**Kick-off memo: hand-held pneumatic needle scaler**

Shipyards and steel repair crews want a light air tool that drives a bundle of needles against rust, weld slag and old paint. Their present tools are too bulky for frames and box sections. We plan 6,000 a year, at a middle price.

**Use and fit**
- It runs on 6 bar from a small site compressor that can spare 150 litres of free air a minute. The hose is 8 mm bore with a male G1/4 nipple.
- At least 3,000 blows a minute.
- The needles must reach 80 mm into a gap 25 mm wide, and each must follow ridges and hollows of 3 mm by itself.
- The whole tool, with its control released, must enter a section 80 mm clear. Length at most 350 mm, mass at most 1.3 kg.
- One gloved hand holds and controls it, the other steadies the front. With the control squeezed, the grip may be at most 45 mm through.

**Control and loads**
- Under 30 N from the fingers starts it. Letting go must shut it off, even if the air has failed.
- The control must bear a 100 N squeeze, and the tool a 100 N push against the work.
- Users will lift it off the work while it runs. That must not break it.
- Exhaust must not blow over the hands.
- It lives outdoors in wet, grit and oil. Worn needles are changed on site, without special tools.

**Making it**
The maker is a precision turning and grinding shop with its own heat treatment. It has no shot-peening plant, so any such work must be bought in. One fitter assembles each tool with ordinary spanners and keys.

---

**Getting into an 80 mm section**

The 80 mm section settles the layout first. A pistol handle for four gloved fingers needs about 100 mm below the barrel, so it can't go in. I put everything on one line: needles, hammer, valve, hose. The rear hand then holds the body itself, and 45 mm through the grip and control sets how thick the hammer can be.

From the needle tips, the length adds up as 178 mm of needle, 7 mm of anvil head, 14 mm of anvil shank, 45 mm of piston and 27 mm of stroke, which makes 271 mm. Another 39 mm holds the cylinder cap, valve and inlet, for 310 mm in all.

**Needles that fit a 25 mm gap**

I choose 3 mm needles with 4.6 mm heads. The heads need a pitch of about 5.2 mm to keep clear of each other. Nineteen needles in a hexagon would be 23.8 mm wide, and the lean that their guides allow adds about 3 mm, so they miss the gap. Twelve, with nine on an 8 mm radius and three on 3 mm, measure 19 mm, or about 22 mm at the tips when they lean. They stand out 101 mm, which leaves 21 mm to wear away before the 80 mm reach is lost.

Each needle hangs by its head in a holder with a cup 5 mm deep. The head is 1 mm thick, so each needle has 4 mm of slide for the 3 mm ridges. Pressing on the work pushes the heads back onto a flat anvil, and the piston strikes the anvil's shank.

**A hammer that is its own valve**

A spring could return the piston, but 4,000 blows a minute is 240,000 cycles an hour on that spring. A separate valve block would fit the length, but it adds pieces with ground fits. I let the piston do the valving. It is 20 mm across at the rear and 17 mm in front, in a stepped bore. Line pressure always acts on the shoulder: 87 mm² at 0.6 MPa gives 52 N backwards. A cross hole in the piston leaves the exhaust chamber 7.5 mm into the back stroke and meets the supply groove at 16.5 mm. Air then reaches the full rear face, 314 mm² or 188 N, so 136 N net brakes the piston and throws it forward.

There are no piston rings. An oiled, ground fit with 0.03 mm play seals it. Piston and cylinder are case-hardening steel 16MnCr5, turned, hardened and ground, with both bores ground in one holding. Exhaust passes six holes in the guide bush, then grooves in the needle holder, and leaves at the nose. That keeps it off the hands and clears the debris.

**Running off the work**

With nothing in front of the needles, their heads land on the holder and throw it forward. The return spring must catch it before it hits the tube. Its force rises from 113 N to 175 N over 7 mm, so it takes up 144 N × 7 mm = 1.0 J. I estimate that a free blow passes on 0.96 J at most. That margin is thin, and it needs a test.

Each blow also sends a wave through the coils. I estimate a stress swing of 420 to 480 MPa, more than plain wire bears for good, so the spring is shot peened. That work is bought in. Whether peened wire lasts under this swing, on top of the preload, has to be worked out before release.

**Shutting off by itself**

A twist valve stays where it is left. I use a lever over the grip that pushes down a spring-loaded stem. Spring and line pressure both shut it, and the spring alone, about 7 N, shuts it without air. Opening it takes about 28 N at the stem, 18 mm ahead of the lever's pin. With the fingers centred 45 mm from the pin that is 28 × 18 / 45 = 11 N, plus friction. Pressed, the lever lies on the grip, which carries a hard squeeze.

The stem is stainless steel in a brass bush, which is bonded into the back head. A ring groove round the bush feeds the outlet however the bush is turned. The stem's hollow foot runs in a screwed cap below and holds the spring.

**Joining the body**

The back head screws over the cylinder on M28 × 1, and its skirt makes an air passage round the cylinder's 26 mm waist. An O-ring at the skirt's mouth seals it. Thread locker here would be carried to the piston, so the joint is dry and tightened to 60 Nm. That gives about 60 / (0.2 × 0.028) = 10.7 kN of clamp, or 151 MPa on the 71 mm² where the skirt's chamfered mouth meets the cylinder between its spanner flats.

The needle tube screws onto the front on M30 × 1. It squeezes an O-ring at its mouth that should keep it from shaking loose, which a test must still show, and a knurl lets the user unscrew it to change needles.

**Making the pieces**

Most pieces are round, so they are turned from bar. Head, tube and inlet bushing are C45, blackened against the wet. Anvil, guide bush, cylinder cap and holder are 42CrMo4, turned and hardened. The first three are also ground where they fit. At 72,000 a year the needles are cold-headed from wire, which asks for a small head on a cone. The lever is pressed from 1.5 mm sheet, hardened and zinc plated. The grip is moulded in TPU, with shallow relief so that it leaves a two-part mould. O-rings and the 3 × 20 mm spring pin are bought.

**Order of assembly**

1. Bond the valve bush into the head. Add the stem with its O-rings, the spring and the cap from below, then screw in the inlet bushing with sealant.
2. Press the guide bush into the cylinder. Fit the head's O-ring, piston, cylinder cap and rubber cushion.
3. Screw head and cylinder together by their flats.
4. Push on the grip and pin the lever.
5. Fit the tube's O-ring, anvil, loaded holder, return spring and tube. The thread catches about two turns before the spring bears.

**Check against the brief**

- Length: met, 310 mm, or 311 mm with the lever lifted fully.
- Mass: met as drawn, about 1.1 kg of the 1.3 kg allowed, by adding up the drawn pieces. The sprung holds must keep within the rest.
- 80 mm section: met, 68 mm with the lever lifted fully.
- Grip with lever squeezed: met as drawn, about 40 mm. To be checked again with the rear hold sprung.
- Reach and gap: met with new needles, 101 mm and about 22 mm.
- Following ridges: met, 4 mm.
- Blow rate: to be tested. I estimate 3,800 to 4,200 a minute on the work and 3,400 to 3,700 off it.
- Air: to be tested, estimated at 80 litres a minute.
- Finger force: to be tested. A dry stem could bring it to about 25 N.
- Shut-off without air: to be tested, with 7 N of spring to do it.
- 100 N squeeze: the grip carries it; to be tested.
- 100 N push: met at the anvil, which with the return spring's 113 N bears on about 50 mm² of the guide bush, so 4 MPa. To be tested for the needles, since a ridge may load only a few of them.
- Running off the work: to be tested, for the reason above.
- Exhaust: met, it leaves at the nose.
- G1/4 inlet: met. Its narrow face takes a 14 × 18 sealing ring or a taper nipple, but not a wide bonded seal.
- Wet, grit and oil: to be tested.
- Needle change: met by layout, one screwed tube.
- Assembly with spanners and keys: met for head, cylinder and inlet, by 22 and 30 mm flats and a 10 mm key. Missed for the valve cap, whose slot needs a screwdriver, and for the guide bush and lever pin, which are pressed in. The cap needs a hexagon socket, and the bush and pin need fastenings that take no press or hammer, or the buyer must allow such tools, which is yet to be asked.
- Price: not costed.

Some weak spots stay open. The tube's nose is not hardened and will wear, which lets the needles lean further in the 25 mm gap, so it needs hardening or a wear limit. The tightest air passage, round the valve bush, is only about 12 mm². The wall between the valve cap's thread and the inlet hole is 1 mm along one line. Piston play can reach 0.054 mm at the ends of its tolerances, which costs air, and I estimate that tightening the head can close it to 0.016 mm under the rear thread. The back head needs seven set-ups.
Only the rubber grip lies between the hammer and the rear hand, and the front hand holds bare steel, so vibration must be measured before we state a daily working time. A time limit alone doesn't spare the hands: both holds, and the lever with them, must be sprung from the hammer, and proved at the full blow rate, before release. The tool misses this need: the model has no such springs yet, so both holds and the lever shake with the hammer. A thicker rubber skin is too stiff to cure it. Still to be worked out are how soft the springs can be under a 100 N push, how the lever keeps working the stem while its hold moves, and whether the springs fit in the 5 mm left at the grip.

design.py (build123d, millimetres) builds the pieces and their assembly, and ends with product, the parts list, where each made piece names the folder of its shop programs. Its other words: bodies: what moves as one, the first standing still; joins: how the copies of a body hold; joints: a tree, each at 0 in the pose drawn; holds_by: the pair that keeps a setting, or hand, or load; stops: copies that meet at the end of a range; followers: pushed along until they touch; springs: their two ends; order: each copy with the way it comes from, and how far; show: about six seconds of the product at work; stands: false if it is held, hung or bolted down; yearly: how many are made in a year; spec: the ratings, loads, sizes and flows of such a product.

FILE: design.py
"""Straight pneumatic needle scaler with twelve needles. Round pieces are built along X, from their front or lower end."""
from math import cos, pi, radians, sin, tan

from build123d import *


PITCH = 1  # of all metric threads; on these hollow pieces a few turns are stronger than the wall
RELIEF_W = 2.5  # thread reliefs
RELIEF_IN, RELIEF_OUT = 0.4, 1.4  # over and under the thread's diameter
THREAD_LEAD, EDGE = 0.7, 0.4  # chamfers

# Needles
NEEDLE_D, NEEDLE_L = 3, 178  # a stock length
NEEDLE_HEAD_D, NEEDLE_HEAD_H = 4.6, 1  # on a 90 degree cone
NEEDLE_CONE = (NEEDLE_HEAD_D - NEEDLE_D) / 2
TIP_ANGLE, TIP_LAND = 15, 0.4
NEEDLE_RINGS = ((8, 9, 90), (3, 3, 30))  # radius, count, first angle
TIP_TURN = 50  # each chisel lies at its own angle

# Needle holder and return spring
HOLDER_D, HOLDER_L, CUP_D, CUP_DEPTH, CUP_CORNER, HOLDER_HOLE = 27.2, 13, 22.4, 5, 0.8, 3.3
FLUTES, FLUTE_R, FLUTE_DEPTH = 9, 3, 1  # exhaust grooves
HOLDER_TRAVEL = 7  # the spring takes up 1 J before this stop, more than a blow off the work passes on
RETURN_OD, RETURN_WIRE, RETURN_COILS, RETURN_FREE = 25, 2.5, 4, 47  # shot peened, since every blow sends a wave through its coils

# Needle tube
TUBE_X, TUBE_L, TUBE_D = 101, 100, 33
NOSE_D, NOSE_L, NOSE_BORE, NOSE_EDGE = 24.5, 14.5, 20, 0.8
KNURL_D, KNURL_FROM, KNURL_TO, KNURL_RAMP = 35, 32, 92.5, 0.7
KNURL_PITCH, KNURL_DEPTH = 1, 0.3  # diamond knurl at 45 degrees
SPRING_SEAT, SPRING_BORE, HOLDER_BORE = 30, 25.5, 27.5
FRONT_THREAD = 30  # M30 x 1
JOINT_CORD, JOINT_GAP = 1.5, 1.2  # the O-ring that keeps the tube from shaking loose
JOINT_RING_ID, MOUTH_D = 28.5, 30.6  # it lies in the thread's relief, under the tube's chamfered mouth

# Anvil and guide bush
ANVIL_D, ANVIL_H, BOSS_D, BOSS_H = 26.5, 6, 15, 1
SHANK_D, SHANK_L, SHANK_ROOT, SHANK_PLAY = 11, 14, 0.8, 0.05
GUIDE_D, GUIDE_L, GUIDE_TIGHT = 22, 12.5, 0.035
VENTS, VENT_D, VENT_CIRCLE = 6, 2.5, 17.5

# Piston
BORE, SMALL_BORE, PISTON_PLAY = 20, 17, 0.03
PISTON_L, PISTON_HEAD_L, STRIKER_D, STRIKER_L = 45, 8, 9, 2
UNDERCUT_W, UNDERCUT_D = 2, 16.2
CROSS_D, CROSS_AT, AXIAL_D, AXIAL_DEPTH = 5, 15, 6, 33
DISH_D, DISH_DEPTH = 14, 0.5  # larger than the shoulder, so that the piston starts from the cap
STROKE, OVERRUN = 27, 3  # back from the anvil, and on past it
EXHAUST_SHUTS, SUPPLY_OPENS = 7.5, 16.5  # mm into the back stroke: about 4,000 blows of 1.2 J a minute

# Cylinder, its cap and cushion
CYL_D = TUBE_D
BAND_TO, WRENCH_AF, WRENCH_L = 43, 30, 13.5  # flats under the grip, for a 30 mm open spanner 12.3 thick
PILOT_L, PILOT_PLAY = 5.2, 0.1
SEAL_ID, SEAL_CORD, SEAL_AT, SEAL_GROOVE_D, SEAL_GROOVE_W = 26.5, 2, 1.5, 26.8, 2.5
WAIST_D, PORTS, PORT_D, SUPPLY_D, SUPPLY_W = 26, 4, 3, 22, 4  # the air runs forward between waist and skirt
REAR_THREAD, REAR_THREAD_L, AIR_AF, AIR_FLAT_L = 28, 12, 24, 15  # M28 x 1 with two flats for the air, tightened dry to 60 Nm
LID_D, LID_H, SPIGOT_D, SPIGOT_L = 23, 2.5, 19.7, 1.5
CUSHION_D, CUSHION_H, CUSHION_SQUEEZE, RECESS_DEPTH = 7, 4, 0.8, 1.5  # snug in the cap's recess

# Back head
HEAD_D, HEAD_END, HEAD_EDGE = 34, 304, 1.5
SKIRT_D, SKIRT_BORE, ROOM_D = CYL_D, 30, 25
LEAD_D, LEAD_L = 30.8, 1.2  # lead-in for the O-ring
HEAD_AF, FLAT_FROM, FLAT_R = 22, 286.5, 8
LUG_W, NOTCH_FROM, NOTCH_Z, NOTCH_R = 16.5, 292, 7, 7.5
PIVOT_X, PIVOT_Z, PIN_D, PIN_WALL, PIN_SLIT = 301.5, 11.5, 3, 0.6, 0.5
VALVE_X, BUSH_HOLE = 283.5, 8.2
VALVE_BORE, BUSH_SHOULDER = 9, 12  # air and spring push the bush against this shoulder
FEED_D, FEED_Z, OUTLET_D, OUTLET_Z = 5, -2.5, 4.5, 6
SPOT_D, SPOT_Z, GLAND_D, GLAND_DEPTH, PLUG_TAP_DEPTH = 13.5, -14.5, 11, 2, 9
INLET_MOUTH_D, INLET_TAP_DEPTH, INLET_DRILL_DEPTH = 18.5, 13, 14.5

# Inlet bushing
INLET_Z, COLLAR_D, COLLAR_L, FLANGE_D, FLANGE_L = -3, 18, 6, 20, 1.5
RIBS, RIB_DEPTH = 56, 0.4  # straight knurl
INLET_THREAD, INLET_SHANK, INLET_NECK, INLET_TIP_D, INLET_TIP_L = 18, 14, 2, 16.5, 2.5  # M18 x 1 with a plain tip
INLET_BORE, KEY_AF = 10.3, 10.1  # socket for a 10 mm hex key
PIPE_D, PIPE_PITCH, PIPE_DRILL, PIPE_DEPTH, PIPE_DRILL_DEPTH = 13.157, 1.337, 11.8, 14, 16  # G1/4 with 12 of full thread for the hose nipple (ISO 1179)

# Throttle valve; heights are from the tool's axis
BUSH_TOP, BUSH_TOP_D, STEM_D, STEM_TOP = 16.5, 8, 5, 24
SEAT_Z, SEAT_ANGLE, SEAT_D, THROAT_D, THROAT_L, BUSH_PLAY = 0.5, 30, 7.5, 5.5, 6.5, 0.06
BUSH_PORTS, BUSH_PORT, BUSH_PORT_Z, GALLERY_D, GALLERY_W = 4, 3, 5.2, 7.1, 5.5  # a ring groove feeds the outlet however the bush is turned
STEM_PLAY, NECK_D, NECK_TOP = 0.05, 3, 12
STEM_FOOT, FOOT_PLAY, SPRING_HOLE, BLEED_D, BLEED_Z = -9.3, 0.1, 5.3, 1.5, -2.6  # the hollow foot is guided in the cap and holds the spring
POPPET_Z, POPPET_H, KEEPER_D, KEEPER_H = -1.6, 1, 5.3, 1
SEAT_RING_ID, SEAT_CORD, SEAT_GROOVE_D, SEAT_GROOVE_W, SEAT_RING_Z = 3, 2, 3.2, 2, 0.3
STEM_RING_ID, STEM_CORD, STEM_GROOVE_D, STEM_GROOVE_W, STEM_RING_Z = 3, 1, 3.25, 1.5, 14  # a thin ring, lightly squeezed, for little drag
VALVE_OD, VALVE_WIRE, VALVE_COILS, VALVE_FREE, VALVE_SPRING_Z = 5, 0.6, 10, 18.6, -15
PLUG_THREAD, PLUG_SHANK, PLUG_D, PLUG_H, PLUG_NECK, POCKET_D = 10, 7.5, 13, 3, 8.6, 7  # M10 x 1
SLOT_W, SLOT_DEPTH, PLUG_RING_ID, PLUG_CORD = 1.6, 1.5, 8.5, 1.5

# Lever, from its pin
SHEET, CROWN_R, CROWN_TOP, LEVER_W = 1.5, 17, 9.2, 20
BEND_R = 1.5 * SHEET  # inside the ears' bends
LEVER_TIP, LEVER_HEEL, BLADE_W, TIP_W, TIP_L = 75, 6.5, 16, 13, 11
EAR_FRONT, EAR_DROP, EAR_FRONT_R, EAR_REAR_R, EAR_HOLE = 8.8, 3.2, 6, 3, 3.3
LEVER_REST, LEVER_PRESS, LEVER_LIFT = 14.5, 14.5, 8  # degrees; pressed, it lies flat on the grip

# Grip; its pattern is given as seen from the side. The far side mirrors the near one
GRIP_X, GRIP_L, GRIP_D, EMBOSS, LIP_L, GRIP_EDGE = 214, 60, 36.6, 0.5, 2.5, 0.8
GRIP_MOUTH, GRIP_WAIST = 32.4, 31.5  # drawn as moulded; on the tool it is stretched to the body's size
BEAD_AT, BEAD_W, BEAD_H = 51, 3, 0.6  # a ring at its waist lies in a groove of the head
OVAL_AT, OVAL_CONE = 32.5, ((19, 17, 13.3), (14.3, 12.3, 5.8))  # its sloping rim: distance from the axis, half length, half height
SEAM_W, SINK, PAD_H, PAD_ROOT, PAD_SLOPE = 0.6, 0.4, 0.45, 0.15, 45
PANEL = ((16, 22, 0), (16, 18, 0), (26, 14.2, 30), (62, -13.6, 0), (62, -6, 0), (45.8, 7.5, 4.5), (45.8, 15.6, 4), (62, 14.4, 0), (62, 22, 0))  # x, z, corner radius
SMALL_PAD, BIG_PAD = (4.8, 2.2, 5.8), (6.4, 3.8, 7.7)  # length, width, pitch
PAD_ROWS = ((43, BIG_PAD, 11.7, 2), (27, SMALL_PAD, 8, 3), (13, SMALL_PAD, 11, 1), (0, SMALL_PAD, 7, 2), (-13, SMALL_PAD, 11, 1),
            (-27, SMALL_PAD, 8, 3), (-27, SMALL_PAD, 44.5, 2), (-43, BIG_PAD, 11.7, 6))  # angle, pad, first place, count

# Places along the tool, from the needle tips
AXIS_Z = GRIP_D / 2 + EMBOSS
HOLDER_X = NEEDLE_L - HOLDER_L
CYL_X = NEEDLE_L + ANVIL_H + BOSS_H
PISTON_X = CYL_X + SHANK_L
LID_X = PISTON_X + PISTON_L + STROKE
HEAD_X = CYL_X + BAND_TO
CUSHION_X = LID_X + SPIGOT_L + LID_H - RECESS_DEPTH

# Sizes that follow
RETURN_L = HOLDER_X - TUBE_X - SPRING_SEAT
HOLDER_STOP = HOLDER_X - HOLDER_TRAVEL - TUBE_X
TUBE_SEAT = CYL_X - TUBE_X
NEEDLE_TRAVEL = CUP_DEPTH - NEEDLE_HEAD_H
ANVIL_L = ANVIL_H + BOSS_H + SHANK_L
SHOULDER = PISTON_L - PISTON_HEAD_L
CYL_L = LID_X + SPIGOT_L - CYL_X
BAND_FROM = TUBE_L - TUBE_SEAT + JOINT_GAP
FRONT_THREAD_L = BAND_FROM - RELIEF_W
STEP = SHANK_L + SHOULDER - OVERRUN
LAND_FROM = STEP - CROSS_D - (SUPPLY_OPENS - EXHAUST_SHUTS)
PILOT_D = SKIRT_BORE - PILOT_PLAY
HEAD_L, SKIRT_L = HEAD_END - HEAD_X, GRIP_X + GRIP_L - HEAD_X
SKIRT_THREAD_TO = CYL_L - BAND_TO
SKIRT_THREAD_FROM = SKIRT_THREAD_TO - REAR_THREAD_L - PITCH
ROOM_FLOOR = CUSHION_X + CUSHION_H - CUSHION_SQUEEZE - HEAD_X
VALVE_AT, PIVOT_AT = VALVE_X - HEAD_X, PIVOT_X - HEAD_X
GROOVE_FROM, BUSH_STEP = GRIP_X + BEAD_AT - BEAD_W / 2 - HEAD_X, BUSH_SHOULDER - SEAT_Z
INLET_L, BUSH_L, STEM_L, PLUG_L = INLET_SHANK + COLLAR_L, BUSH_TOP - SEAT_Z, STEM_TOP - STEM_FOOT, PLUG_H + PLUG_SHANK
SEAT_DEPTH = (SEAT_D - THROAT_D) / 2 * tan(radians(SEAT_ANGLE))
GALLERY_FROM = OUTLET_Z - GALLERY_W / 2 - SEAT_Z
POPPET_D, VALVE_SPRING_L = POCKET_D - FOOT_PLAY, POPPET_Z - VALVE_SPRING_Z
POPPET_FROM = POPPET_Z - STEM_FOOT
SEAT_GROOVE_FROM = POPPET_FROM + POPPET_H
KEEPER_FROM = SEAT_GROOVE_FROM + SEAT_GROOVE_W
NECK_FROM, NECK_TO = KEEPER_FROM + KEEPER_H, NECK_TOP - STEM_FOOT
STEM_GROOVE_FROM = STEM_RING_Z - STEM_GROOVE_W / 2 - STEM_FOOT
NEEDLE_SPOTS = [(r * cos(radians(a)), r * sin(radians(a))) for r, n, first in NEEDLE_RINGS for a in range(first, first + 360, 360 // n)]
FLUTE_SPOTS = [(p.position.X, p.position.Y) for p in PolarLocations(HOLDER_D / 2 - FLUTE_DEPTH + FLUTE_R, FLUTES, 90 + 180 / FLUTES)]


def chamfered(corners):
    """Corners (x, diameter) of a turned outline; one with a third size is chamfered by it."""
    points = []
    for k, (x, d, *size) in enumerate(corners):
        if not size:
            points.append((x, d))
            continue
        for other in (corners[k - 1], corners[(k + 1) % len(corners)]):
            way = Vector(other[0] - x, (other[1] - d) / 2).normalized() * size[0]
            points.append((x + way.X, d + 2 * way.Y))
    return points


def half_section(*corners):
    """The sketch that a turned piece is revolved from."""
    with BuildSketch() as sketch:
        Polygon(*[(x, d / 2) for x, d in chamfered(corners)], align=None)
    return sketch.sketch


def ring(start, width, inner, outer):
    """The sketch of a groove or a sleeve."""
    return half_section((start, inner), (start + width, inner), (start + width, outer), (start, outer))


def make_needle():
    neck = NEEDLE_L - NEEDLE_HEAD_H
    with BuildPart() as needle:
        revolve(half_section((0, 0), (NEEDLE_L, 0), (NEEDLE_L, NEEDLE_HEAD_D, EDGE / 2), (neck, NEEDLE_HEAD_D), (neck - NEEDLE_CONE, NEEDLE_D), (0, NEEDLE_D)), Axis.X)
        with BuildSketch(Plane.XZ):  # chisel tip
            Polygon((0, TIP_LAND / 2), (NEEDLE_D / tan(radians(TIP_ANGLE)), TIP_LAND / 2 + NEEDLE_D), (0, TIP_LAND / 2 + NEEDLE_D), align=None)
            mirror(about=Plane.XZ)
        extrude(amount=NEEDLE_D, both=True, mode=Mode.SUBTRACT)
    return needle.part


def make_needle_holder():
    floor = HOLDER_L - CUP_DEPTH
    with BuildPart() as holder:
        revolve(half_section((0, 0), (floor, 0), (floor, CUP_D), (HOLDER_L, CUP_D, EDGE / 2), (HOLDER_L, HOLDER_D, EDGE), (0, HOLDER_D, EDGE / 2)), Axis.X)
        fillet(holder.edges().filter_by_position(Axis.X, floor - EDGE, floor + EDGE).filter_by(GeomType.CIRCLE), CUP_CORNER)
        with Locations(Plane.YZ.offset(floor)), Locations(*NEEDLE_SPOTS):
            CounterSinkHole(HOLDER_HOLE / 2, NEEDLE_HEAD_D / 2, counter_sink_angle=90)
        with Locations(Plane.YZ.offset(HOLDER_L)), Locations(*FLUTE_SPOTS):
            Hole(FLUTE_R)
    return holder.part


def make_needle_tube():
    start, end, root = KNURL_FROM + KNURL_RAMP, KNURL_TO - KNURL_RAMP, KNURL_D - 3 * KNURL_DEPTH
    step = KNURL_PITCH * sin(radians(45))
    points, rows = 2 * round(pi * KNURL_D / step / 2), round((end - start) / step)
    with BuildPart() as tube:
        revolve(half_section((0, 0), (0, NOSE_D, NOSE_EDGE), (NOSE_L, TUBE_D), (KNURL_FROM - KNURL_RAMP, TUBE_D), (start, KNURL_D), (start, root), (end, root),
                             (end, KNURL_D), (KNURL_TO + KNURL_RAMP, TUBE_D), (TUBE_L, TUBE_D, EDGE), (TUBE_L, 0)), Axis.X)
        for row in range(rows + 1):  # knurl: peaks and pits change places from row to row
            with BuildSketch(Plane.YZ.offset(start + (end - start) * row / rows)):
                Polygon(*[Vector(KNURL_D / 2 - KNURL_DEPTH * ((row + k) % 2), 0).rotate(Axis.Z, k * 360 / points) for k in range(points)], align=None)
        loft(ruled=True)
        revolve(half_section((0, 0), (0, NOSE_BORE + 2 * EDGE), (EDGE, NOSE_BORE), (SPRING_SEAT, NOSE_BORE), (SPRING_SEAT, SPRING_BORE), (HOLDER_STOP, SPRING_BORE),
                             (HOLDER_STOP, HOLDER_BORE), (TUBE_SEAT, HOLDER_BORE), (TUBE_SEAT, FRONT_THREAD + RELIEF_IN), (TUBE_SEAT + RELIEF_W, FRONT_THREAD + RELIEF_IN),
                             (TUBE_SEAT + RELIEF_W, FRONT_THREAD), (TUBE_L - (MOUTH_D - FRONT_THREAD) / 2, FRONT_THREAD), (TUBE_L, MOUTH_D), (TUBE_L, 0)), Axis.X, mode=Mode.SUBTRACT)
    return tube.part


def make_anvil():
    seat, shank = ANVIL_H + BOSS_H, SHANK_D - SHANK_PLAY
    with BuildPart() as anvil:
        revolve(half_section((0, 0), (0, ANVIL_D, EDGE), (ANVIL_H, ANVIL_D, EDGE), (ANVIL_H, BOSS_D + 2 * BOSS_H), (seat, BOSS_D), (seat, shank),
                             (ANVIL_L, shank, EDGE), (ANVIL_L, 0)), Axis.X)
        fillet(anvil.edges().filter_by(GeomType.CIRCLE).filter_by_position(Axis.X, seat - EDGE, seat + EDGE).sort_by(SortBy.RADIUS)[0], SHANK_ROOT)
    return anvil.part


def make_guide_bush():
    outer = GUIDE_D + GUIDE_TIGHT
    with BuildPart() as bush:
        revolve(half_section((0, SHANK_D, SHANK_ROOT), (0, outer), (GUIDE_L, outer, EDGE), (GUIDE_L, SHANK_D)), Axis.X)
        with Locations(Plane.YZ.offset(GUIDE_L)), PolarLocations(VENT_CIRCLE / 2, VENTS):
            Hole(VENT_D / 2)
    return bush.part


def drill_point(d):
    return d / 2 / tan(radians(59))


def make_piston():
    small, big, floor = SMALL_BORE - PISTON_PLAY, BORE - PISTON_PLAY, PISTON_L - AXIAL_DEPTH
    with BuildPart() as piston:
        revolve(half_section((0, 0), (0, STRIKER_D), (STRIKER_L, STRIKER_D + STRIKER_L / 2), (STRIKER_L, small, EDGE), (SHOULDER, small),
                             (SHOULDER, big, EDGE), (PISTON_L, big, EDGE), (PISTON_L, 0)), Axis.X)
        revolve(ring(SHOULDER - UNDERCUT_W, UNDERCUT_W, UNDERCUT_D, BORE), Axis.X, mode=Mode.SUBTRACT)
        revolve(half_section((floor - drill_point(AXIAL_D), 0), (floor, AXIAL_D), (PISTON_L, AXIAL_D), (PISTON_L, 0)), Axis.X, mode=Mode.SUBTRACT)
        with Locations(Plane.YZ.offset(PISTON_L)):
            Hole(DISH_D / 2, DISH_DEPTH)
        with Locations((CROSS_AT, 0, 0)):
            Hole(CROSS_D / 2)
    return piston.part


def make_cylinder():
    pilot_to, thread_from = BAND_TO + PILOT_L, CYL_L - REAR_THREAD_L
    with BuildPart() as cylinder:
        revolve(half_section((0, 0), (0, FRONT_THREAD, THREAD_LEAD), (BAND_FROM, FRONT_THREAD), (BAND_FROM, CYL_D, EDGE), (BAND_TO, CYL_D), (BAND_TO, PILOT_D),
                             (pilot_to, PILOT_D, EDGE), (pilot_to, WAIST_D), (thread_from - 2 * PITCH, WAIST_D), (thread_from, REAR_THREAD), (CYL_L, REAR_THREAD, THREAD_LEAD), (CYL_L, 0)), Axis.X)
        revolve(half_section((0, 0), (0, GUIDE_D), (GUIDE_L, GUIDE_D), (GUIDE_L, BORE), (LAND_FROM, BORE), (LAND_FROM, SMALL_BORE), (STEP, SMALL_BORE),
                             (STEP, BORE), (CYL_L - EDGE, BORE), (CYL_L, BORE + 2 * EDGE), (CYL_L, 0)), Axis.X, mode=Mode.SUBTRACT)
        revolve(ring(STEP, SUPPLY_W, 0, SUPPLY_D), Axis.X, mode=Mode.SUBTRACT)
        revolve(ring(FRONT_THREAD_L, RELIEF_W, FRONT_THREAD - RELIEF_OUT, CYL_D), Axis.X, mode=Mode.SUBTRACT)
        revolve(ring(BAND_TO + SEAL_AT, SEAL_GROOVE_W, SEAL_GROOVE_D, CYL_D), Axis.X, mode=Mode.SUBTRACT)
        with BuildSketch():  # spanner flats and air flats
            with Locations((BAND_TO, WRENCH_AF / 2)):
                Rectangle(WRENCH_L, CYL_D, align=(Align.MAX, Align.MIN))
            with Locations((CYL_L, AIR_AF / 2)):
                Rectangle(AIR_FLAT_L, CYL_D, align=(Align.MAX, Align.MIN))
            mirror(about=Plane.XZ)
        extrude(amount=CYL_D, both=True, mode=Mode.SUBTRACT)
        with Locations(*[Location((STEP + SUPPLY_W / 2, 0, 0), (k * 360 / PORTS, 0, 0)) for k in range(PORTS // 2)]):
            Hole(PORT_D / 2)
    return cylinder.part


def make_cylinder_cap():
    back = SPIGOT_L + LID_H
    with BuildPart() as cap:
        revolve(half_section((0, 0), (0, SPIGOT_D, EDGE), (SPIGOT_L, SPIGOT_D), (SPIGOT_L, LID_D), (back, LID_D, EDGE), (back, 0)), Axis.X)
        with Locations(Plane.YZ.offset(back)):
            Hole(CUSHION_D / 2, RECESS_DEPTH)
    return cap.part


def make_cushion():
    with BuildPart() as cushion:
        with BuildSketch():
            Circle(CUSHION_D / 2)
        extrude(amount=CUSHION_H)
    return cushion.part

def make_back_head():
    with BuildPart() as head:
        revolve(half_section((0, 0), (0, SKIRT_D, EDGE / 2), (SKIRT_L, SKIRT_D), (SKIRT_L, HEAD_D), (HEAD_L, HEAD_D, HEAD_EDGE), (HEAD_L, 0)), Axis.X)
        revolve(half_section((0, 0), (0, LEAD_D), (LEAD_L, SKIRT_BORE), (SKIRT_THREAD_FROM - PITCH, SKIRT_BORE), (SKIRT_THREAD_FROM, REAR_THREAD),
                             (SKIRT_THREAD_TO, REAR_THREAD), (SKIRT_THREAD_TO, ROOM_D), (ROOM_FLOOR, ROOM_D), (ROOM_FLOOR, 0)), Axis.X, mode=Mode.SUBTRACT)
        revolve(ring(SKIRT_THREAD_TO, RELIEF_W, 0, REAR_THREAD + RELIEF_IN), Axis.X, mode=Mode.SUBTRACT)
        revolve(ring(GROOVE_FROM, BEAD_W, SKIRT_D - 2 * BEAD_H, HEAD_D), Axis.X, mode=Mode.SUBTRACT)
        with BuildSketch():  # side flats with their run-out
            with Locations((FLAT_FROM - FLAT_R - HEAD_X, HEAD_AF / 2)):
                RectangleRounded(HEAD_L, HEAD_D, FLAT_R, align=Align.MIN)
            mirror(about=Plane.XZ)
        extrude(amount=HEAD_D, both=True, mode=Mode.SUBTRACT)
        with BuildSketch(Plane.XZ.offset(LUG_W / 2)):  # notches for the lever's ears
            with Locations((NOTCH_FROM - HEAD_X, NOTCH_Z)):
                RectangleRounded(HEAD_L, HEAD_D, NOTCH_R, align=Align.MIN)
        notch = extrude(amount=HEAD_D, mode=Mode.SUBTRACT)
        mirror(notch, Plane.XZ, mode=Mode.SUBTRACT)
        with Locations(Plane.XZ), Locations((PIVOT_AT, PIVOT_Z)):
            Hole(PIN_D / 2)
        with Locations(Plane((VALVE_AT, 0, SPOT_Z), z_dir=(0, 0, -1))):  # valve bore, from below
            Cylinder(SPOT_D / 2, HEAD_D, align=(Align.CENTER, Align.CENTER, Align.MIN), mode=Mode.SUBTRACT)
            CounterBoreHole(BUSH_HOLE / 2, VALVE_BORE / 2, BUSH_SHOULDER - SPOT_Z)
            CounterSinkHole(GLAND_D / 2, GLAND_D / 2 + EDGE, GLAND_DEPTH, counter_sink_angle=90)
            Hole(PLUG_THREAD / 2, PLUG_TAP_DEPTH)
        with Locations(Plane.YZ.offset(HEAD_L)):  # inlet, and the feed to the valve
            with Locations((0, INLET_Z)):
                CounterBoreHole((INLET_THREAD - PITCH) / 2, INLET_MOUTH_D / 2, INLET_NECK, INLET_DRILL_DEPTH)
                Hole(INLET_THREAD / 2, INLET_TAP_DEPTH)
            with Locations((0, FEED_Z)):
                Hole(FEED_D / 2, HEAD_L - VALVE_AT)
        with BuildSketch(Plane.YZ.offset(ROOM_FLOOR)), Locations((0, OUTLET_Z)):
            Circle(OUTLET_D / 2)
        extrude(amount=VALVE_AT - ROOM_FLOOR, mode=Mode.SUBTRACT)
    return head.part


def make_inlet_bushing():
    floor, ribs_from = INLET_L - PIPE_DRILL_DEPTH, INLET_SHANK + FLANGE_L
    with BuildPart() as inlet:
        revolve(half_section((0, INLET_BORE), (0, INLET_TIP_D, EDGE), (INLET_TIP_L, INLET_TIP_D), (INLET_TIP_L + THREAD_LEAD, INLET_THREAD), (INLET_SHANK, INLET_THREAD),
                             (INLET_SHANK, FLANGE_D), (ribs_from, FLANGE_D, EDGE), (ribs_from, COLLAR_D), (INLET_L, COLLAR_D, EDGE), (INLET_L, PIPE_D),
                             (INLET_L - PIPE_DEPTH, PIPE_D), (INLET_L - PIPE_DEPTH, PIPE_DRILL), (floor, PIPE_DRILL), (floor - drill_point(PIPE_DRILL - INLET_BORE), INLET_BORE)), Axis.X)
        with BuildSketch(Plane.YZ.offset(ribs_from)), PolarLocations(COLLAR_D / 2, RIBS):
            RegularPolygon(RIB_DEPTH, 4)
        extrude(amount=COLLAR_L, mode=Mode.SUBTRACT)
        with BuildSketch(Plane.YZ):
            RegularPolygon(KEY_AF / 2, 6, major_radius=False)
        extrude(amount=INLET_L, mode=Mode.SUBTRACT)
    return inlet.part


def make_valve_bush():
    outer = VALVE_BORE - BUSH_PLAY
    with BuildPart() as bush:
        revolve(half_section((0, SEAT_D), (0, outer, EDGE / 2), (BUSH_STEP, outer), (BUSH_STEP, BUSH_TOP_D), (BUSH_L, BUSH_TOP_D, EDGE / 2),
                             (BUSH_L, STEM_D), (THROAT_L + 1, STEM_D), (THROAT_L, THROAT_D), (SEAT_DEPTH, THROAT_D)), Axis.X)
        revolve(ring(GALLERY_FROM, GALLERY_W, GALLERY_D, VALVE_BORE), Axis.X, mode=Mode.SUBTRACT)
        with Locations(*[Location((BUSH_PORT_Z - SEAT_Z, 0, 0), (k * 360 / BUSH_PORTS, 0, 0)) for k in range(BUSH_PORTS // 2)]):
            Hole(BUSH_PORT / 2)
    return bush.part


def make_valve_stem():
    d = STEM_D - STEM_PLAY
    with BuildPart() as stem:
        revolve(half_section((POPPET_FROM, 0), (POPPET_FROM, SPRING_HOLE), (0, SPRING_HOLE), (0, POPPET_D, EDGE / 2), (SEAT_GROOVE_FROM, POPPET_D), (SEAT_GROOVE_FROM, KEEPER_D),
                             (NECK_FROM, KEEPER_D), (NECK_FROM, d), (STEM_L - d / 2, d), (STEM_L - d / 2, 0)), Axis.X)
        with Locations((STEM_L - d / 2, 0, 0)):
            Sphere(d / 2, rotation=(0, 90, 0))
        for groove in ((SEAT_GROOVE_FROM, SEAT_GROOVE_W, SEAT_GROOVE_D), (NECK_FROM, NECK_TO - NECK_FROM, NECK_D), (STEM_GROOVE_FROM, STEM_GROOVE_W, STEM_GROOVE_D)):
            revolve(ring(*groove, POPPET_D), Axis.X, mode=Mode.SUBTRACT)
        with Locations((BLEED_Z - STEM_FOOT, 0, 0)):  # vents the spring's room
            Hole(BLEED_D / 2)
    return stem.part


def make_valve_cap():
    neck = PLUG_H + GLAND_DEPTH
    with BuildPart() as cap:
        revolve(half_section((0, 0), (0, PLUG_D, EDGE), (PLUG_H, PLUG_D), (PLUG_H, PLUG_NECK), (neck, PLUG_NECK), (neck, PLUG_THREAD), (PLUG_L, PLUG_THREAD, THREAD_LEAD), (PLUG_L, 0)), Axis.X)
        with Locations(Plane.YZ.offset(PLUG_L)):
            CounterSinkHole(POCKET_D / 2, (POCKET_D + EDGE) / 2, PLUG_SHANK, counter_sink_angle=90)
            Hole(SPRING_HOLE / 2, PLUG_SHANK + SPOT_Z - VALVE_SPRING_Z)
        Box(2 * SLOT_DEPTH, 2 * PLUG_D, SLOT_W, mode=Mode.SUBTRACT)
    return cap.part


def lever_section(inset, drop):
    """The crowned channel, inset from the lever's outer face, with legs that reach drop below the pin."""
    radius = CROWN_R - inset
    with BuildSketch() as section:
        with Locations((0, CROWN_TOP - CROWN_R)):
            Circle(radius)
        with Locations((0, -drop)):
            Rectangle(LEVER_W - 2 * inset, 2 * CROWN_R, align=(Align.CENTER, Align.MIN), mode=Mode.INTERSECT)
        fillet(section.vertices().filter_by(lambda v: abs(v.X) > BLADE_W / 2 and v.Y > 0), BEND_R + SHEET - inset)
    return Plane.YZ * section.sketch


def make_lever():
    with BuildPart() as lever:
        extrude(lever_section(0, EAR_DROP), LEVER_TIP + 1, dir=(1, 0, 0), both=True)
        extrude(lever_section(SHEET, 2 * EAR_DROP), LEVER_TIP + 1, dir=(1, 0, 0), both=True, mode=Mode.SUBTRACT)
        with BuildSketch() as plan:  # outline from above
            with BuildLine():
                Polyline((LEVER_HEEL, 0), (LEVER_HEEL, LEVER_W), (-EAR_FRONT, LEVER_W), (-EAR_FRONT, BLADE_W / 2), (TIP_L - LEVER_TIP, TIP_W / 2), (TIP_L - LEVER_TIP, 0))
                mirror(about=Plane.XZ)
            make_face()
            fillet(plan.vertices().filter_by(lambda v: abs(abs(v.Y) - BLADE_W / 2) < 0.01), EDGE)
            with Locations((TIP_L - LEVER_TIP, 0)):
                Ellipse(TIP_L, TIP_W / 2)
        extrude(amount=CROWN_R, both=True, mode=Mode.INTERSECT)
        for end, radius in ((0, EAR_FRONT_R), (-1, EAR_REAR_R)):
            fillet(lever.edges().filter_by(Axis.Y).group_by(Axis.Z)[0].group_by(Axis.X)[end], radius)
        with Locations(Plane.XZ):
            Hole(EAR_HOLE / 2)
    return lever.part


def grip_bore(mouth):
    """Corners of the grip's bore, from one mouth to the crest of its bead."""
    foot = BEAD_AT + (BEAD_W if mouth > BEAD_AT else -BEAD_W) / 2
    return [(mouth, GRIP_MOUTH), (foot, GRIP_WAIST), ((foot + BEAD_AT) / 2, GRIP_WAIST - 2 * BEAD_H), (BEAD_AT, GRIP_WAIST - 2 * BEAD_H)]


def make_grip():
    high = GRIP_D + 2 * EMBOSS
    with BuildSketch(Plane.XZ) as panel:
        Polygon(*[(x, z) for x, z, _ in PANEL], align=None)
        for x, z, radius in PANEL:
            if radius:
                fillet(panel.vertices().sort_by_distance((x, z, 0))[0], radius)
    with BuildPart() as sunken:
        with BuildSketch(Plane.XZ):  # the seam round the panel
            add(panel.sketch_local)
            offset(amount=SEAM_W, kind=Kind.INTERSECTION)
            add(panel.sketch_local, mode=Mode.SUBTRACT)
        extrude(amount=high, both=True)
        for side in (1, -1):  # the ovals, with sloping rims
            for distance, *half_axes in OVAL_CONE:
                with BuildSketch(Plane.XZ.offset(side * distance)), Locations((OVAL_AT, 0)):
                    Ellipse(*half_axes)
            loft()
        revolve(ring(-GRIP_L, 3 * GRIP_L, 0, GRIP_D - 2 * SINK), Axis.X, mode=Mode.SUBTRACT)
    with BuildPart() as pads:
        for angle, (length, width, pitch), first, count in PAD_ROWS:
            for side in (1, -1):
                with BuildSketch(Plane((0, 0, 0), (1, 0, 0), (0, side * cos(radians(angle)), sin(radians(angle)))).offset(GRIP_D / 2 - PAD_ROOT)):
                    with Locations(*[(first + k * pitch, 0) for k in range(count)]):
                        RectangleRounded(length, width, 0.4 * width)
        extrude(amount=PAD_ROOT + PAD_H, taper=PAD_SLOPE)
    with BuildPart() as grip:
        extrude(panel.sketch, amount=high, both=True)
        revolve(half_section((0, high), (GRIP_L, high, GRIP_EDGE + EMBOSS), (GRIP_L, 0), (0, 0)), Axis.X, mode=Mode.INTERSECT)
        revolve(half_section((0, high, EDGE), (LIP_L / 3, high), (LIP_L, GRIP_D), (GRIP_L, GRIP_D, GRIP_EDGE), (GRIP_L, 0), (0, 0)), Axis.X)
        add(sunken.part, mode=Mode.SUBTRACT)
        add(pads.part)
        revolve(half_section((0, 0), *grip_bore(0)[:-1], *grip_bore(GRIP_L)[-2::-1], (GRIP_L, 0)), Axis.X, mode=Mode.SUBTRACT)
    return grip.part


def make_spring(outer, wire, length):
    with BuildPart() as spring:
        with BuildSketch():
            Circle(outer / 2)
            Circle(outer / 2 - wire, mode=Mode.SUBTRACT)
        extrude(amount=length)
    return spring.part


def make_return_spring():
    return make_spring(RETURN_OD, RETURN_WIRE, RETURN_L)


def make_valve_spring():
    return make_spring(VALVE_OD, VALVE_WIRE, VALVE_SPRING_L)


def make_spring_pin():
    with BuildPart() as pin:
        with BuildSketch(Plane.XZ):
            Circle(PIN_D / 2)
            Circle(PIN_D / 2 - PIN_WALL, mode=Mode.SUBTRACT)
            Rectangle(PIN_SLIT, PIN_D, align=(Align.CENTER, Align.MAX), mode=Mode.SUBTRACT)
        extrude(amount=LEVER_W / 2, both=True)
    return pin.part


def make_o_ring(bore, cord):
    # drawn round, as sold; on the tool it is squeezed
    with BuildPart() as seal:
        Torus((bore + cord) / 2, cord / 2)
    return seal.part


def at(x, z=0):
    return [x, 0, AXIS_Z + z]


def thread(male, d, start, end, z=0):
    return {"male": male, "d": d, "pitch": PITCH, "from": [start, 0, z], "to": [end, 0, z]}


def stem_height(angle):
    """Of the centre of the stem's dome, under the lever at that angle."""
    return PIVOT_Z + (CROWN_TOP - SHEET - STEM_D / 2) / cos(radians(angle)) + (PIVOT_X - VALVE_X) * tan(radians(angle))


VALVE_LIFT = round(stem_height(LEVER_REST) - stem_height(LEVER_REST - LEVER_PRESS), 2)

if __name__ == "__main__":
    needle = make_needle()
    upright, lying = Rot(0, -90, 0), Rot(0, 90, 0)
    assembly = Compound(children=[
        Pos(*at(HEAD_X)) * make_back_head(),  # Back head-1
        Pos(*at(CYL_X)) * make_cylinder(),  # Cylinder-1
        Pos(*at(TUBE_X)) * make_needle_tube(),  # Needle tube-1
        Pos(*at(GRIP_X)) * make_grip(),  # Grip-1
        Pos(*at(PIVOT_X, PIVOT_Z)) * Rot(0, LEVER_REST, 0) * make_lever(),  # Lever-1
        Pos(*at(PIVOT_X, PIVOT_Z)) * make_spring_pin(),  # Spring pin-1
        Pos(*at(HEAD_END - INLET_SHANK, INLET_Z)) * make_inlet_bushing(),  # Inlet bushing-1
        Pos(*at(VALVE_X, SEAT_Z)) * upright * make_valve_bush(),  # Valve bush-1
        Pos(*at(VALVE_X, STEM_FOOT)) * upright * make_valve_stem(),  # Valve stem-1
        Pos(*at(VALVE_X, STEM_RING_Z)) * make_o_ring(STEM_RING_ID, STEM_CORD),  # Stem O-ring-1
        Pos(*at(VALVE_X, SEAT_RING_Z)) * make_o_ring(SEAT_RING_ID, SEAT_CORD),  # Seat O-ring-1
        Pos(*at(VALVE_X, VALVE_SPRING_Z)) * make_valve_spring(),  # Valve spring-1
        Pos(*at(VALVE_X, SPOT_Z - PLUG_H)) * upright * make_valve_cap(),  # Valve cap-1
        Pos(*at(VALVE_X, SPOT_Z + GLAND_DEPTH / 2)) * make_o_ring(PLUG_RING_ID, PLUG_CORD),  # Cap O-ring-1
        Pos(*at(CUSHION_X)) * lying * make_cushion(),  # Cushion-1
        Pos(*at(LID_X)) * make_cylinder_cap(),  # Cylinder cap-1
        Pos(*at(PISTON_X)) * make_piston(),  # Piston-1
        Pos(*at(HEAD_X + SEAL_AT + SEAL_GROOVE_W / 2)) * lying * make_o_ring(SEAL_ID, SEAL_CORD),  # Head O-ring-1
        Pos(*at(TUBE_X + TUBE_L + JOINT_GAP / 2)) * lying * make_o_ring(JOINT_RING_ID, JOINT_CORD),  # Tube O-ring-1
        Pos(*at(CYL_X)) * make_guide_bush(),  # Guide bush-1
        Pos(*at(NEEDLE_L)) * make_anvil(),  # Anvil-1
        Pos(*at(HOLDER_X)) * make_needle_holder(),  # Needle holder-1
        Pos(*at(TUBE_X + SPRING_SEAT)) * lying * make_return_spring(),  # Return spring-1
        *[Pos(0, y, AXIS_Z + z) * Rot(k * TIP_TURN, 0, 0) * needle for k, (y, z) in enumerate(NEEDLE_SPOTS)],  # Needle
    ])

NEEDLES = {f"needle {k + 1}": f"Needle-{k + 1}" for k in range(len(NEEDLE_SPOTS))}
FRONT, REAR, UP, DOWN = [-1, 0, 0], [1, 0, 0], [0, 0, 1], [0, 0, -1]
BLACK, CASE_STEEL, ALLOY_STEEL = "blackened steel", "case-hardening steel 16MnCr5", "alloy steel 42CrMo4"


def bought_ring(bore, cord):
    return {"bought": f"ORING {bore}x{cord}", "material": "rubber NBR"}


def blow(count):
    thrown = {name: -NEEDLE_TRAVEL * (1 + (k + count) % 3) / 3 for k, name in enumerate(NEEDLES)}
    return [{"move": {"piston": STROKE - 2, **dict.fromkeys(NEEDLES, 0)}, "seconds": 0.35},
            {"move": {"piston": -OVERRUN}, "seconds": 0.2}, {"move": thrown, "seconds": 0.15}]


product = {
    "name": "Straight pneumatic needle scaler",
    "yearly": 6000,

    "pieces": {
        "Back head": {"folder": "back_head", "material": "steel C45", "finish": BLACK, "threads": [
            thread(False, REAR_THREAD, SKIRT_THREAD_FROM, SKIRT_THREAD_TO), thread(False, INLET_THREAD, HEAD_L - INLET_NECK, HEAD_L - INLET_TAP_DEPTH, INLET_Z),
            {"male": False, "d": PLUG_THREAD, "pitch": PITCH, "from": [VALVE_AT, 0, SPOT_Z + GLAND_DEPTH], "to": [VALVE_AT, 0, SPOT_Z + PLUG_TAP_DEPTH]}]},
        "Cylinder": {"folder": "cylinder", "material": CASE_STEEL, "finish": BLACK, "threads": [
            thread(True, FRONT_THREAD, 0, FRONT_THREAD_L), thread(True, REAR_THREAD, CYL_L, CYL_L - REAR_THREAD_L)]},
        "Needle tube": {"folder": "needle_tube", "material": "steel C45", "finish": BLACK, "threads": [thread(False, FRONT_THREAD, TUBE_L, TUBE_SEAT + RELIEF_W)]},
        "Grip": {"folder": "grip", "material": "TPU", "finish": "#96142d plastic"},
        "Lever": {"folder": "lever", "material": "steel C45", "finish": "zinc steel"},
        "Inlet bushing": {"folder": "inlet_bushing", "material": "steel C45", "finish": BLACK, "threads": [
            thread(True, INLET_THREAD, INLET_TIP_L, INLET_SHANK - INLET_NECK), {**thread(False, PIPE_D, INLET_L, INLET_L - PIPE_DEPTH), "pitch": PIPE_PITCH}]},
        "Valve bush": {"folder": "valve_bush", "material": "brass C360", "finish": "brass"},
        "Valve stem": {"folder": "valve_stem", "material": "stainless steel 303", "finish": "stainless steel"},
        "Valve spring": {"folder": "valve_spring", "material": "stainless spring steel 301", "finish": "stainless steel"},
        "Valve cap": {"folder": "valve_cap", "material": "free-cutting steel 11SMnPb30", "finish": BLACK, "threads": [thread(True, PLUG_THREAD, PLUG_L, PLUG_H + GLAND_DEPTH)]},
        "Cushion": {"folder": "cushion", "material": "rubber NBR", "finish": "black rubber"},
        "Cylinder cap": {"folder": "cylinder_cap", "material": ALLOY_STEEL, "finish": "steel"},
        "Piston": {"folder": "piston", "material": CASE_STEEL, "finish": "steel"},
        "Guide bush": {"folder": "guide_bush", "material": ALLOY_STEEL, "finish": "steel"},
        "Anvil": {"folder": "anvil", "material": ALLOY_STEEL, "finish": "steel"},
        "Needle holder": {"folder": "needle_holder", "material": ALLOY_STEEL, "finish": "steel"},
        "Return spring": {"folder": "return_spring", "material": "spring steel", "finish": BLACK},
        "Needle": {"folder": "needle", "material": ALLOY_STEEL, "finish": BLACK},
        "Spring pin": {"bought": f"slotted spring pin ISO 8752 {PIN_D} x {LEVER_W}", "material": "spring steel", "finish": BLACK},
        "Stem O-ring": bought_ring(STEM_RING_ID, STEM_CORD),
        "Seat O-ring": bought_ring(SEAT_RING_ID, SEAT_CORD),
        "Cap O-ring": bought_ring(PLUG_RING_ID, PLUG_CORD),
        "Head O-ring": bought_ring(SEAL_ID, SEAL_CORD),
        "Tube O-ring": bought_ring(JOINT_RING_ID, JOINT_CORD),
    },
    "bodies": {"frame": ["Back head-1"], "lever": ["Lever-1"], "valve": ["Valve stem-1", "Stem O-ring-1", "Seat O-ring-1"], "piston": ["Piston-1"],
               "anvil": ["Anvil-1"], "holder": ["Needle holder-1"], **{name: [copy] for name, copy in NEEDLES.items()}},
    "joins": [["Spring pin-1", "Back head-1", "press"], ["Guide bush-1", "Cylinder-1", "press"],
              ["Grip-1", "Back head-1", "press"],  # stretched over head and cylinder, with its bead in the head's groove
              ["Valve bush-1", "Back head-1", "glue"],  # retaining compound seals it
              ["Inlet bushing-1", "Back head-1", "glue"]],  # screwed in with thread-locking sealant
    "joints": [
        {"name": "lever", "type": "hinge", "on": "frame", "moves": "lever", "at": at(PIVOT_X, PIVOT_Z), "axis": [0, -1, 0], "range": [-LEVER_LIFT, LEVER_PRESS], "holds_by": "hand"},
        {"name": "valve", "type": "slide", "on": "frame", "moves": "valve", "at": at(VALVE_X, STEM_RING_Z), "axis": DOWN, "range": [0, VALVE_LIFT]},
        # stem, piston, anvil and needles are also free to turn, and the needles to splay
        {"name": "piston", "type": "slide", "on": "frame", "moves": "piston", "at": at(PISTON_X), "axis": REAR, "range": [-OVERRUN, STROKE], "holds_by": "load"},
        {"name": "anvil", "type": "slide", "on": "frame", "moves": "anvil", "at": at(CYL_X), "axis": REAR, "range": [-HOLDER_TRAVEL, 0]},
        {"name": "holder", "type": "slide", "on": "frame", "moves": "holder", "at": at(HOLDER_X), "axis": REAR, "range": [-HOLDER_TRAVEL, 0]},
        *[{"name": name, "type": "slide", "on": "holder", "moves": name, "at": [HOLDER_X, y, AXIS_Z + z], "axis": REAR, "range": [-NEEDLE_TRAVEL, 0], "holds_by": "load"}
          for name, (y, z) in zip(NEEDLES, NEEDLE_SPOTS)],
    ],
    "followers": [{"joint": "valve", "between": ["Valve stem-1", "Lever-1"], "toward": -1},
                  {"joint": "anvil", "between": ["Anvil-1", "Piston-1"], "toward": 1},  # off the work, a blow throws anvil and holder on ahead of the piston
                  {"joint": "holder", "between": ["Needle holder-1", "Anvil-1"], "toward": 1}],
    "stops": [{"joint": "lever", "at": LEVER_PRESS, "between": ["Lever-1", "Grip-1"]},
              {"joint": "lever", "at": -LEVER_LIFT, "between": ["Lever-1", "Back head-1"]},
              {"joint": "valve", "at": 0, "between": ["Seat O-ring-1", "Valve bush-1"]},
              {"joint": "anvil", "at": 0, "between": ["Anvil-1", "Guide bush-1"]},
              {"joint": "holder", "at": -HOLDER_TRAVEL, "between": ["Needle holder-1", "Needle tube-1"]},
              {"joint": "piston", "at": STROKE, "between": ["Piston-1", "Cylinder cap-1"]},
              {"joint": "piston", "at": -OVERRUN, "between": ["Piston-1", "Cylinder-1"]},
              *[{"joint": name, "at": end, "between": [copy, other]} for name, copy in NEEDLES.items() for end, other in ((0, "Anvil-1"), (-NEEDLE_TRAVEL, "Needle holder-1"))]],
    "springs": [{"copy": "Valve spring-1", "from": ["frame", at(VALVE_X, VALVE_SPRING_Z)], "to": ["valve", at(VALVE_X, POPPET_Z)]},
                {"copy": "Return spring-1", "from": ["frame", at(TUBE_X + SPRING_SEAT)], "to": ["holder", at(HOLDER_X)]}],
    "order": [
        {"put": ["Back head-1"]},
        {"put": ["Valve bush-1"], "from": DOWN, "travel": 38},
        {"group": "stem", "steps": [{"put": ["Valve stem-1"]}, {"put": ["Seat O-ring-1"], "from": UP, "travel": 30}, {"put": ["Stem O-ring-1"], "from": UP, "travel": 15}]},
        {"put": ["@stem"], "from": DOWN, "travel": 45},
        {"put": ["Valve spring-1"], "from": DOWN, "travel": 20},
        {"group": "cap", "steps": [{"put": ["Valve cap-1"]}, {"put": ["Cap O-ring-1"], "from": UP, "travel": 10}]},
        {"put": ["@cap"], "from": DOWN, "travel": 15},
        {"put": ["Inlet bushing-1"], "from": REAR, "travel": 18},
        {"group": "hammer", "steps": [
            {"put": ["Cylinder-1"]},
            {"put": ["Guide bush-1"], "from": FRONT, "travel": 15},
            {"put": ["Head O-ring-1"], "from": REAR, "travel": 52},
            {"put": ["Piston-1"], "from": REAR, "travel": 80},
            {"put": ["Cylinder cap-1"], "from": REAR, "travel": 10},
            {"put": ["Cushion-1"], "from": REAR, "travel": 10}]},
        {"put": ["@hammer"], "from": FRONT, "travel": 60},
        {"put": ["Grip-1"], "from": FRONT, "travel": 92},
        {"put": ["Lever-1"], "from": UP, "travel": 20},
        {"put": ["Spring pin-1"], "from": [0, -1, 0], "travel": 30},
        {"put": ["Tube O-ring-1"], "from": FRONT, "travel": 20},
        {"put": ["Anvil-1"], "from": FRONT, "travel": 18},
        {"group": "bundle", "steps": [{"put": ["Needle holder-1"]}, {"put": list(NEEDLES.values()), "from": REAR, "travel": 185}]},
        {"put": ["@bundle"], "from": FRONT, "travel": 20},
        {"put": ["Return spring-1"], "from": FRONT, "travel": 175},
        {"put": ["Needle tube-1"], "from": FRONT, "travel": 205},
    ],
    "show": [{"move": {"lever": LEVER_PRESS}, "seconds": 0.8}, *[step for count in range(6) for step in blow(count)],
             {"move": {"lever": 0, "piston": 0, **dict.fromkeys(NEEDLES, 0)}, "seconds": 0.8}],
    "stands": False,
    "spec": {
        "size": [310, None, None], "grams": 1100, "mates": [["Inlet bushing-1", "G1/4"]],
        "loads": [{"in": "Back head-1", "bar": 6}, {"in": "Cylinder-1", "bar": 6}, {"joint": "lever", "newtons": 100}, {"on": "Anvil-1", "newtons": 100, "way": REAR}],
        "work": [{"drive": "lever", "by": "hand", "out": "valve", "travel": 4.8, "newtons": 28}],
        "flows": [  # supply to the room behind the piston, then its exhaust through the nose; the piston never opens both at once
            {"of": "air", "bar": 6, "in": at(HEAD_END, INLET_Z), "out": at(LID_X - 1), "bore": 4,
             "open": {"lever": LEVER_PRESS, "piston": SUPPLY_OPENS + CROSS_D}, "shut": {"lever": 0, "piston": SUPPLY_OPENS + CROSS_D}},
            {"of": "air", "bar": 6, "in": at(LID_X - 1), "out": at(TUBE_X + 2), "bore": 4, "open": {"piston": 0}, "shut": {"piston": SUPPLY_OPENS}}],
    },
}
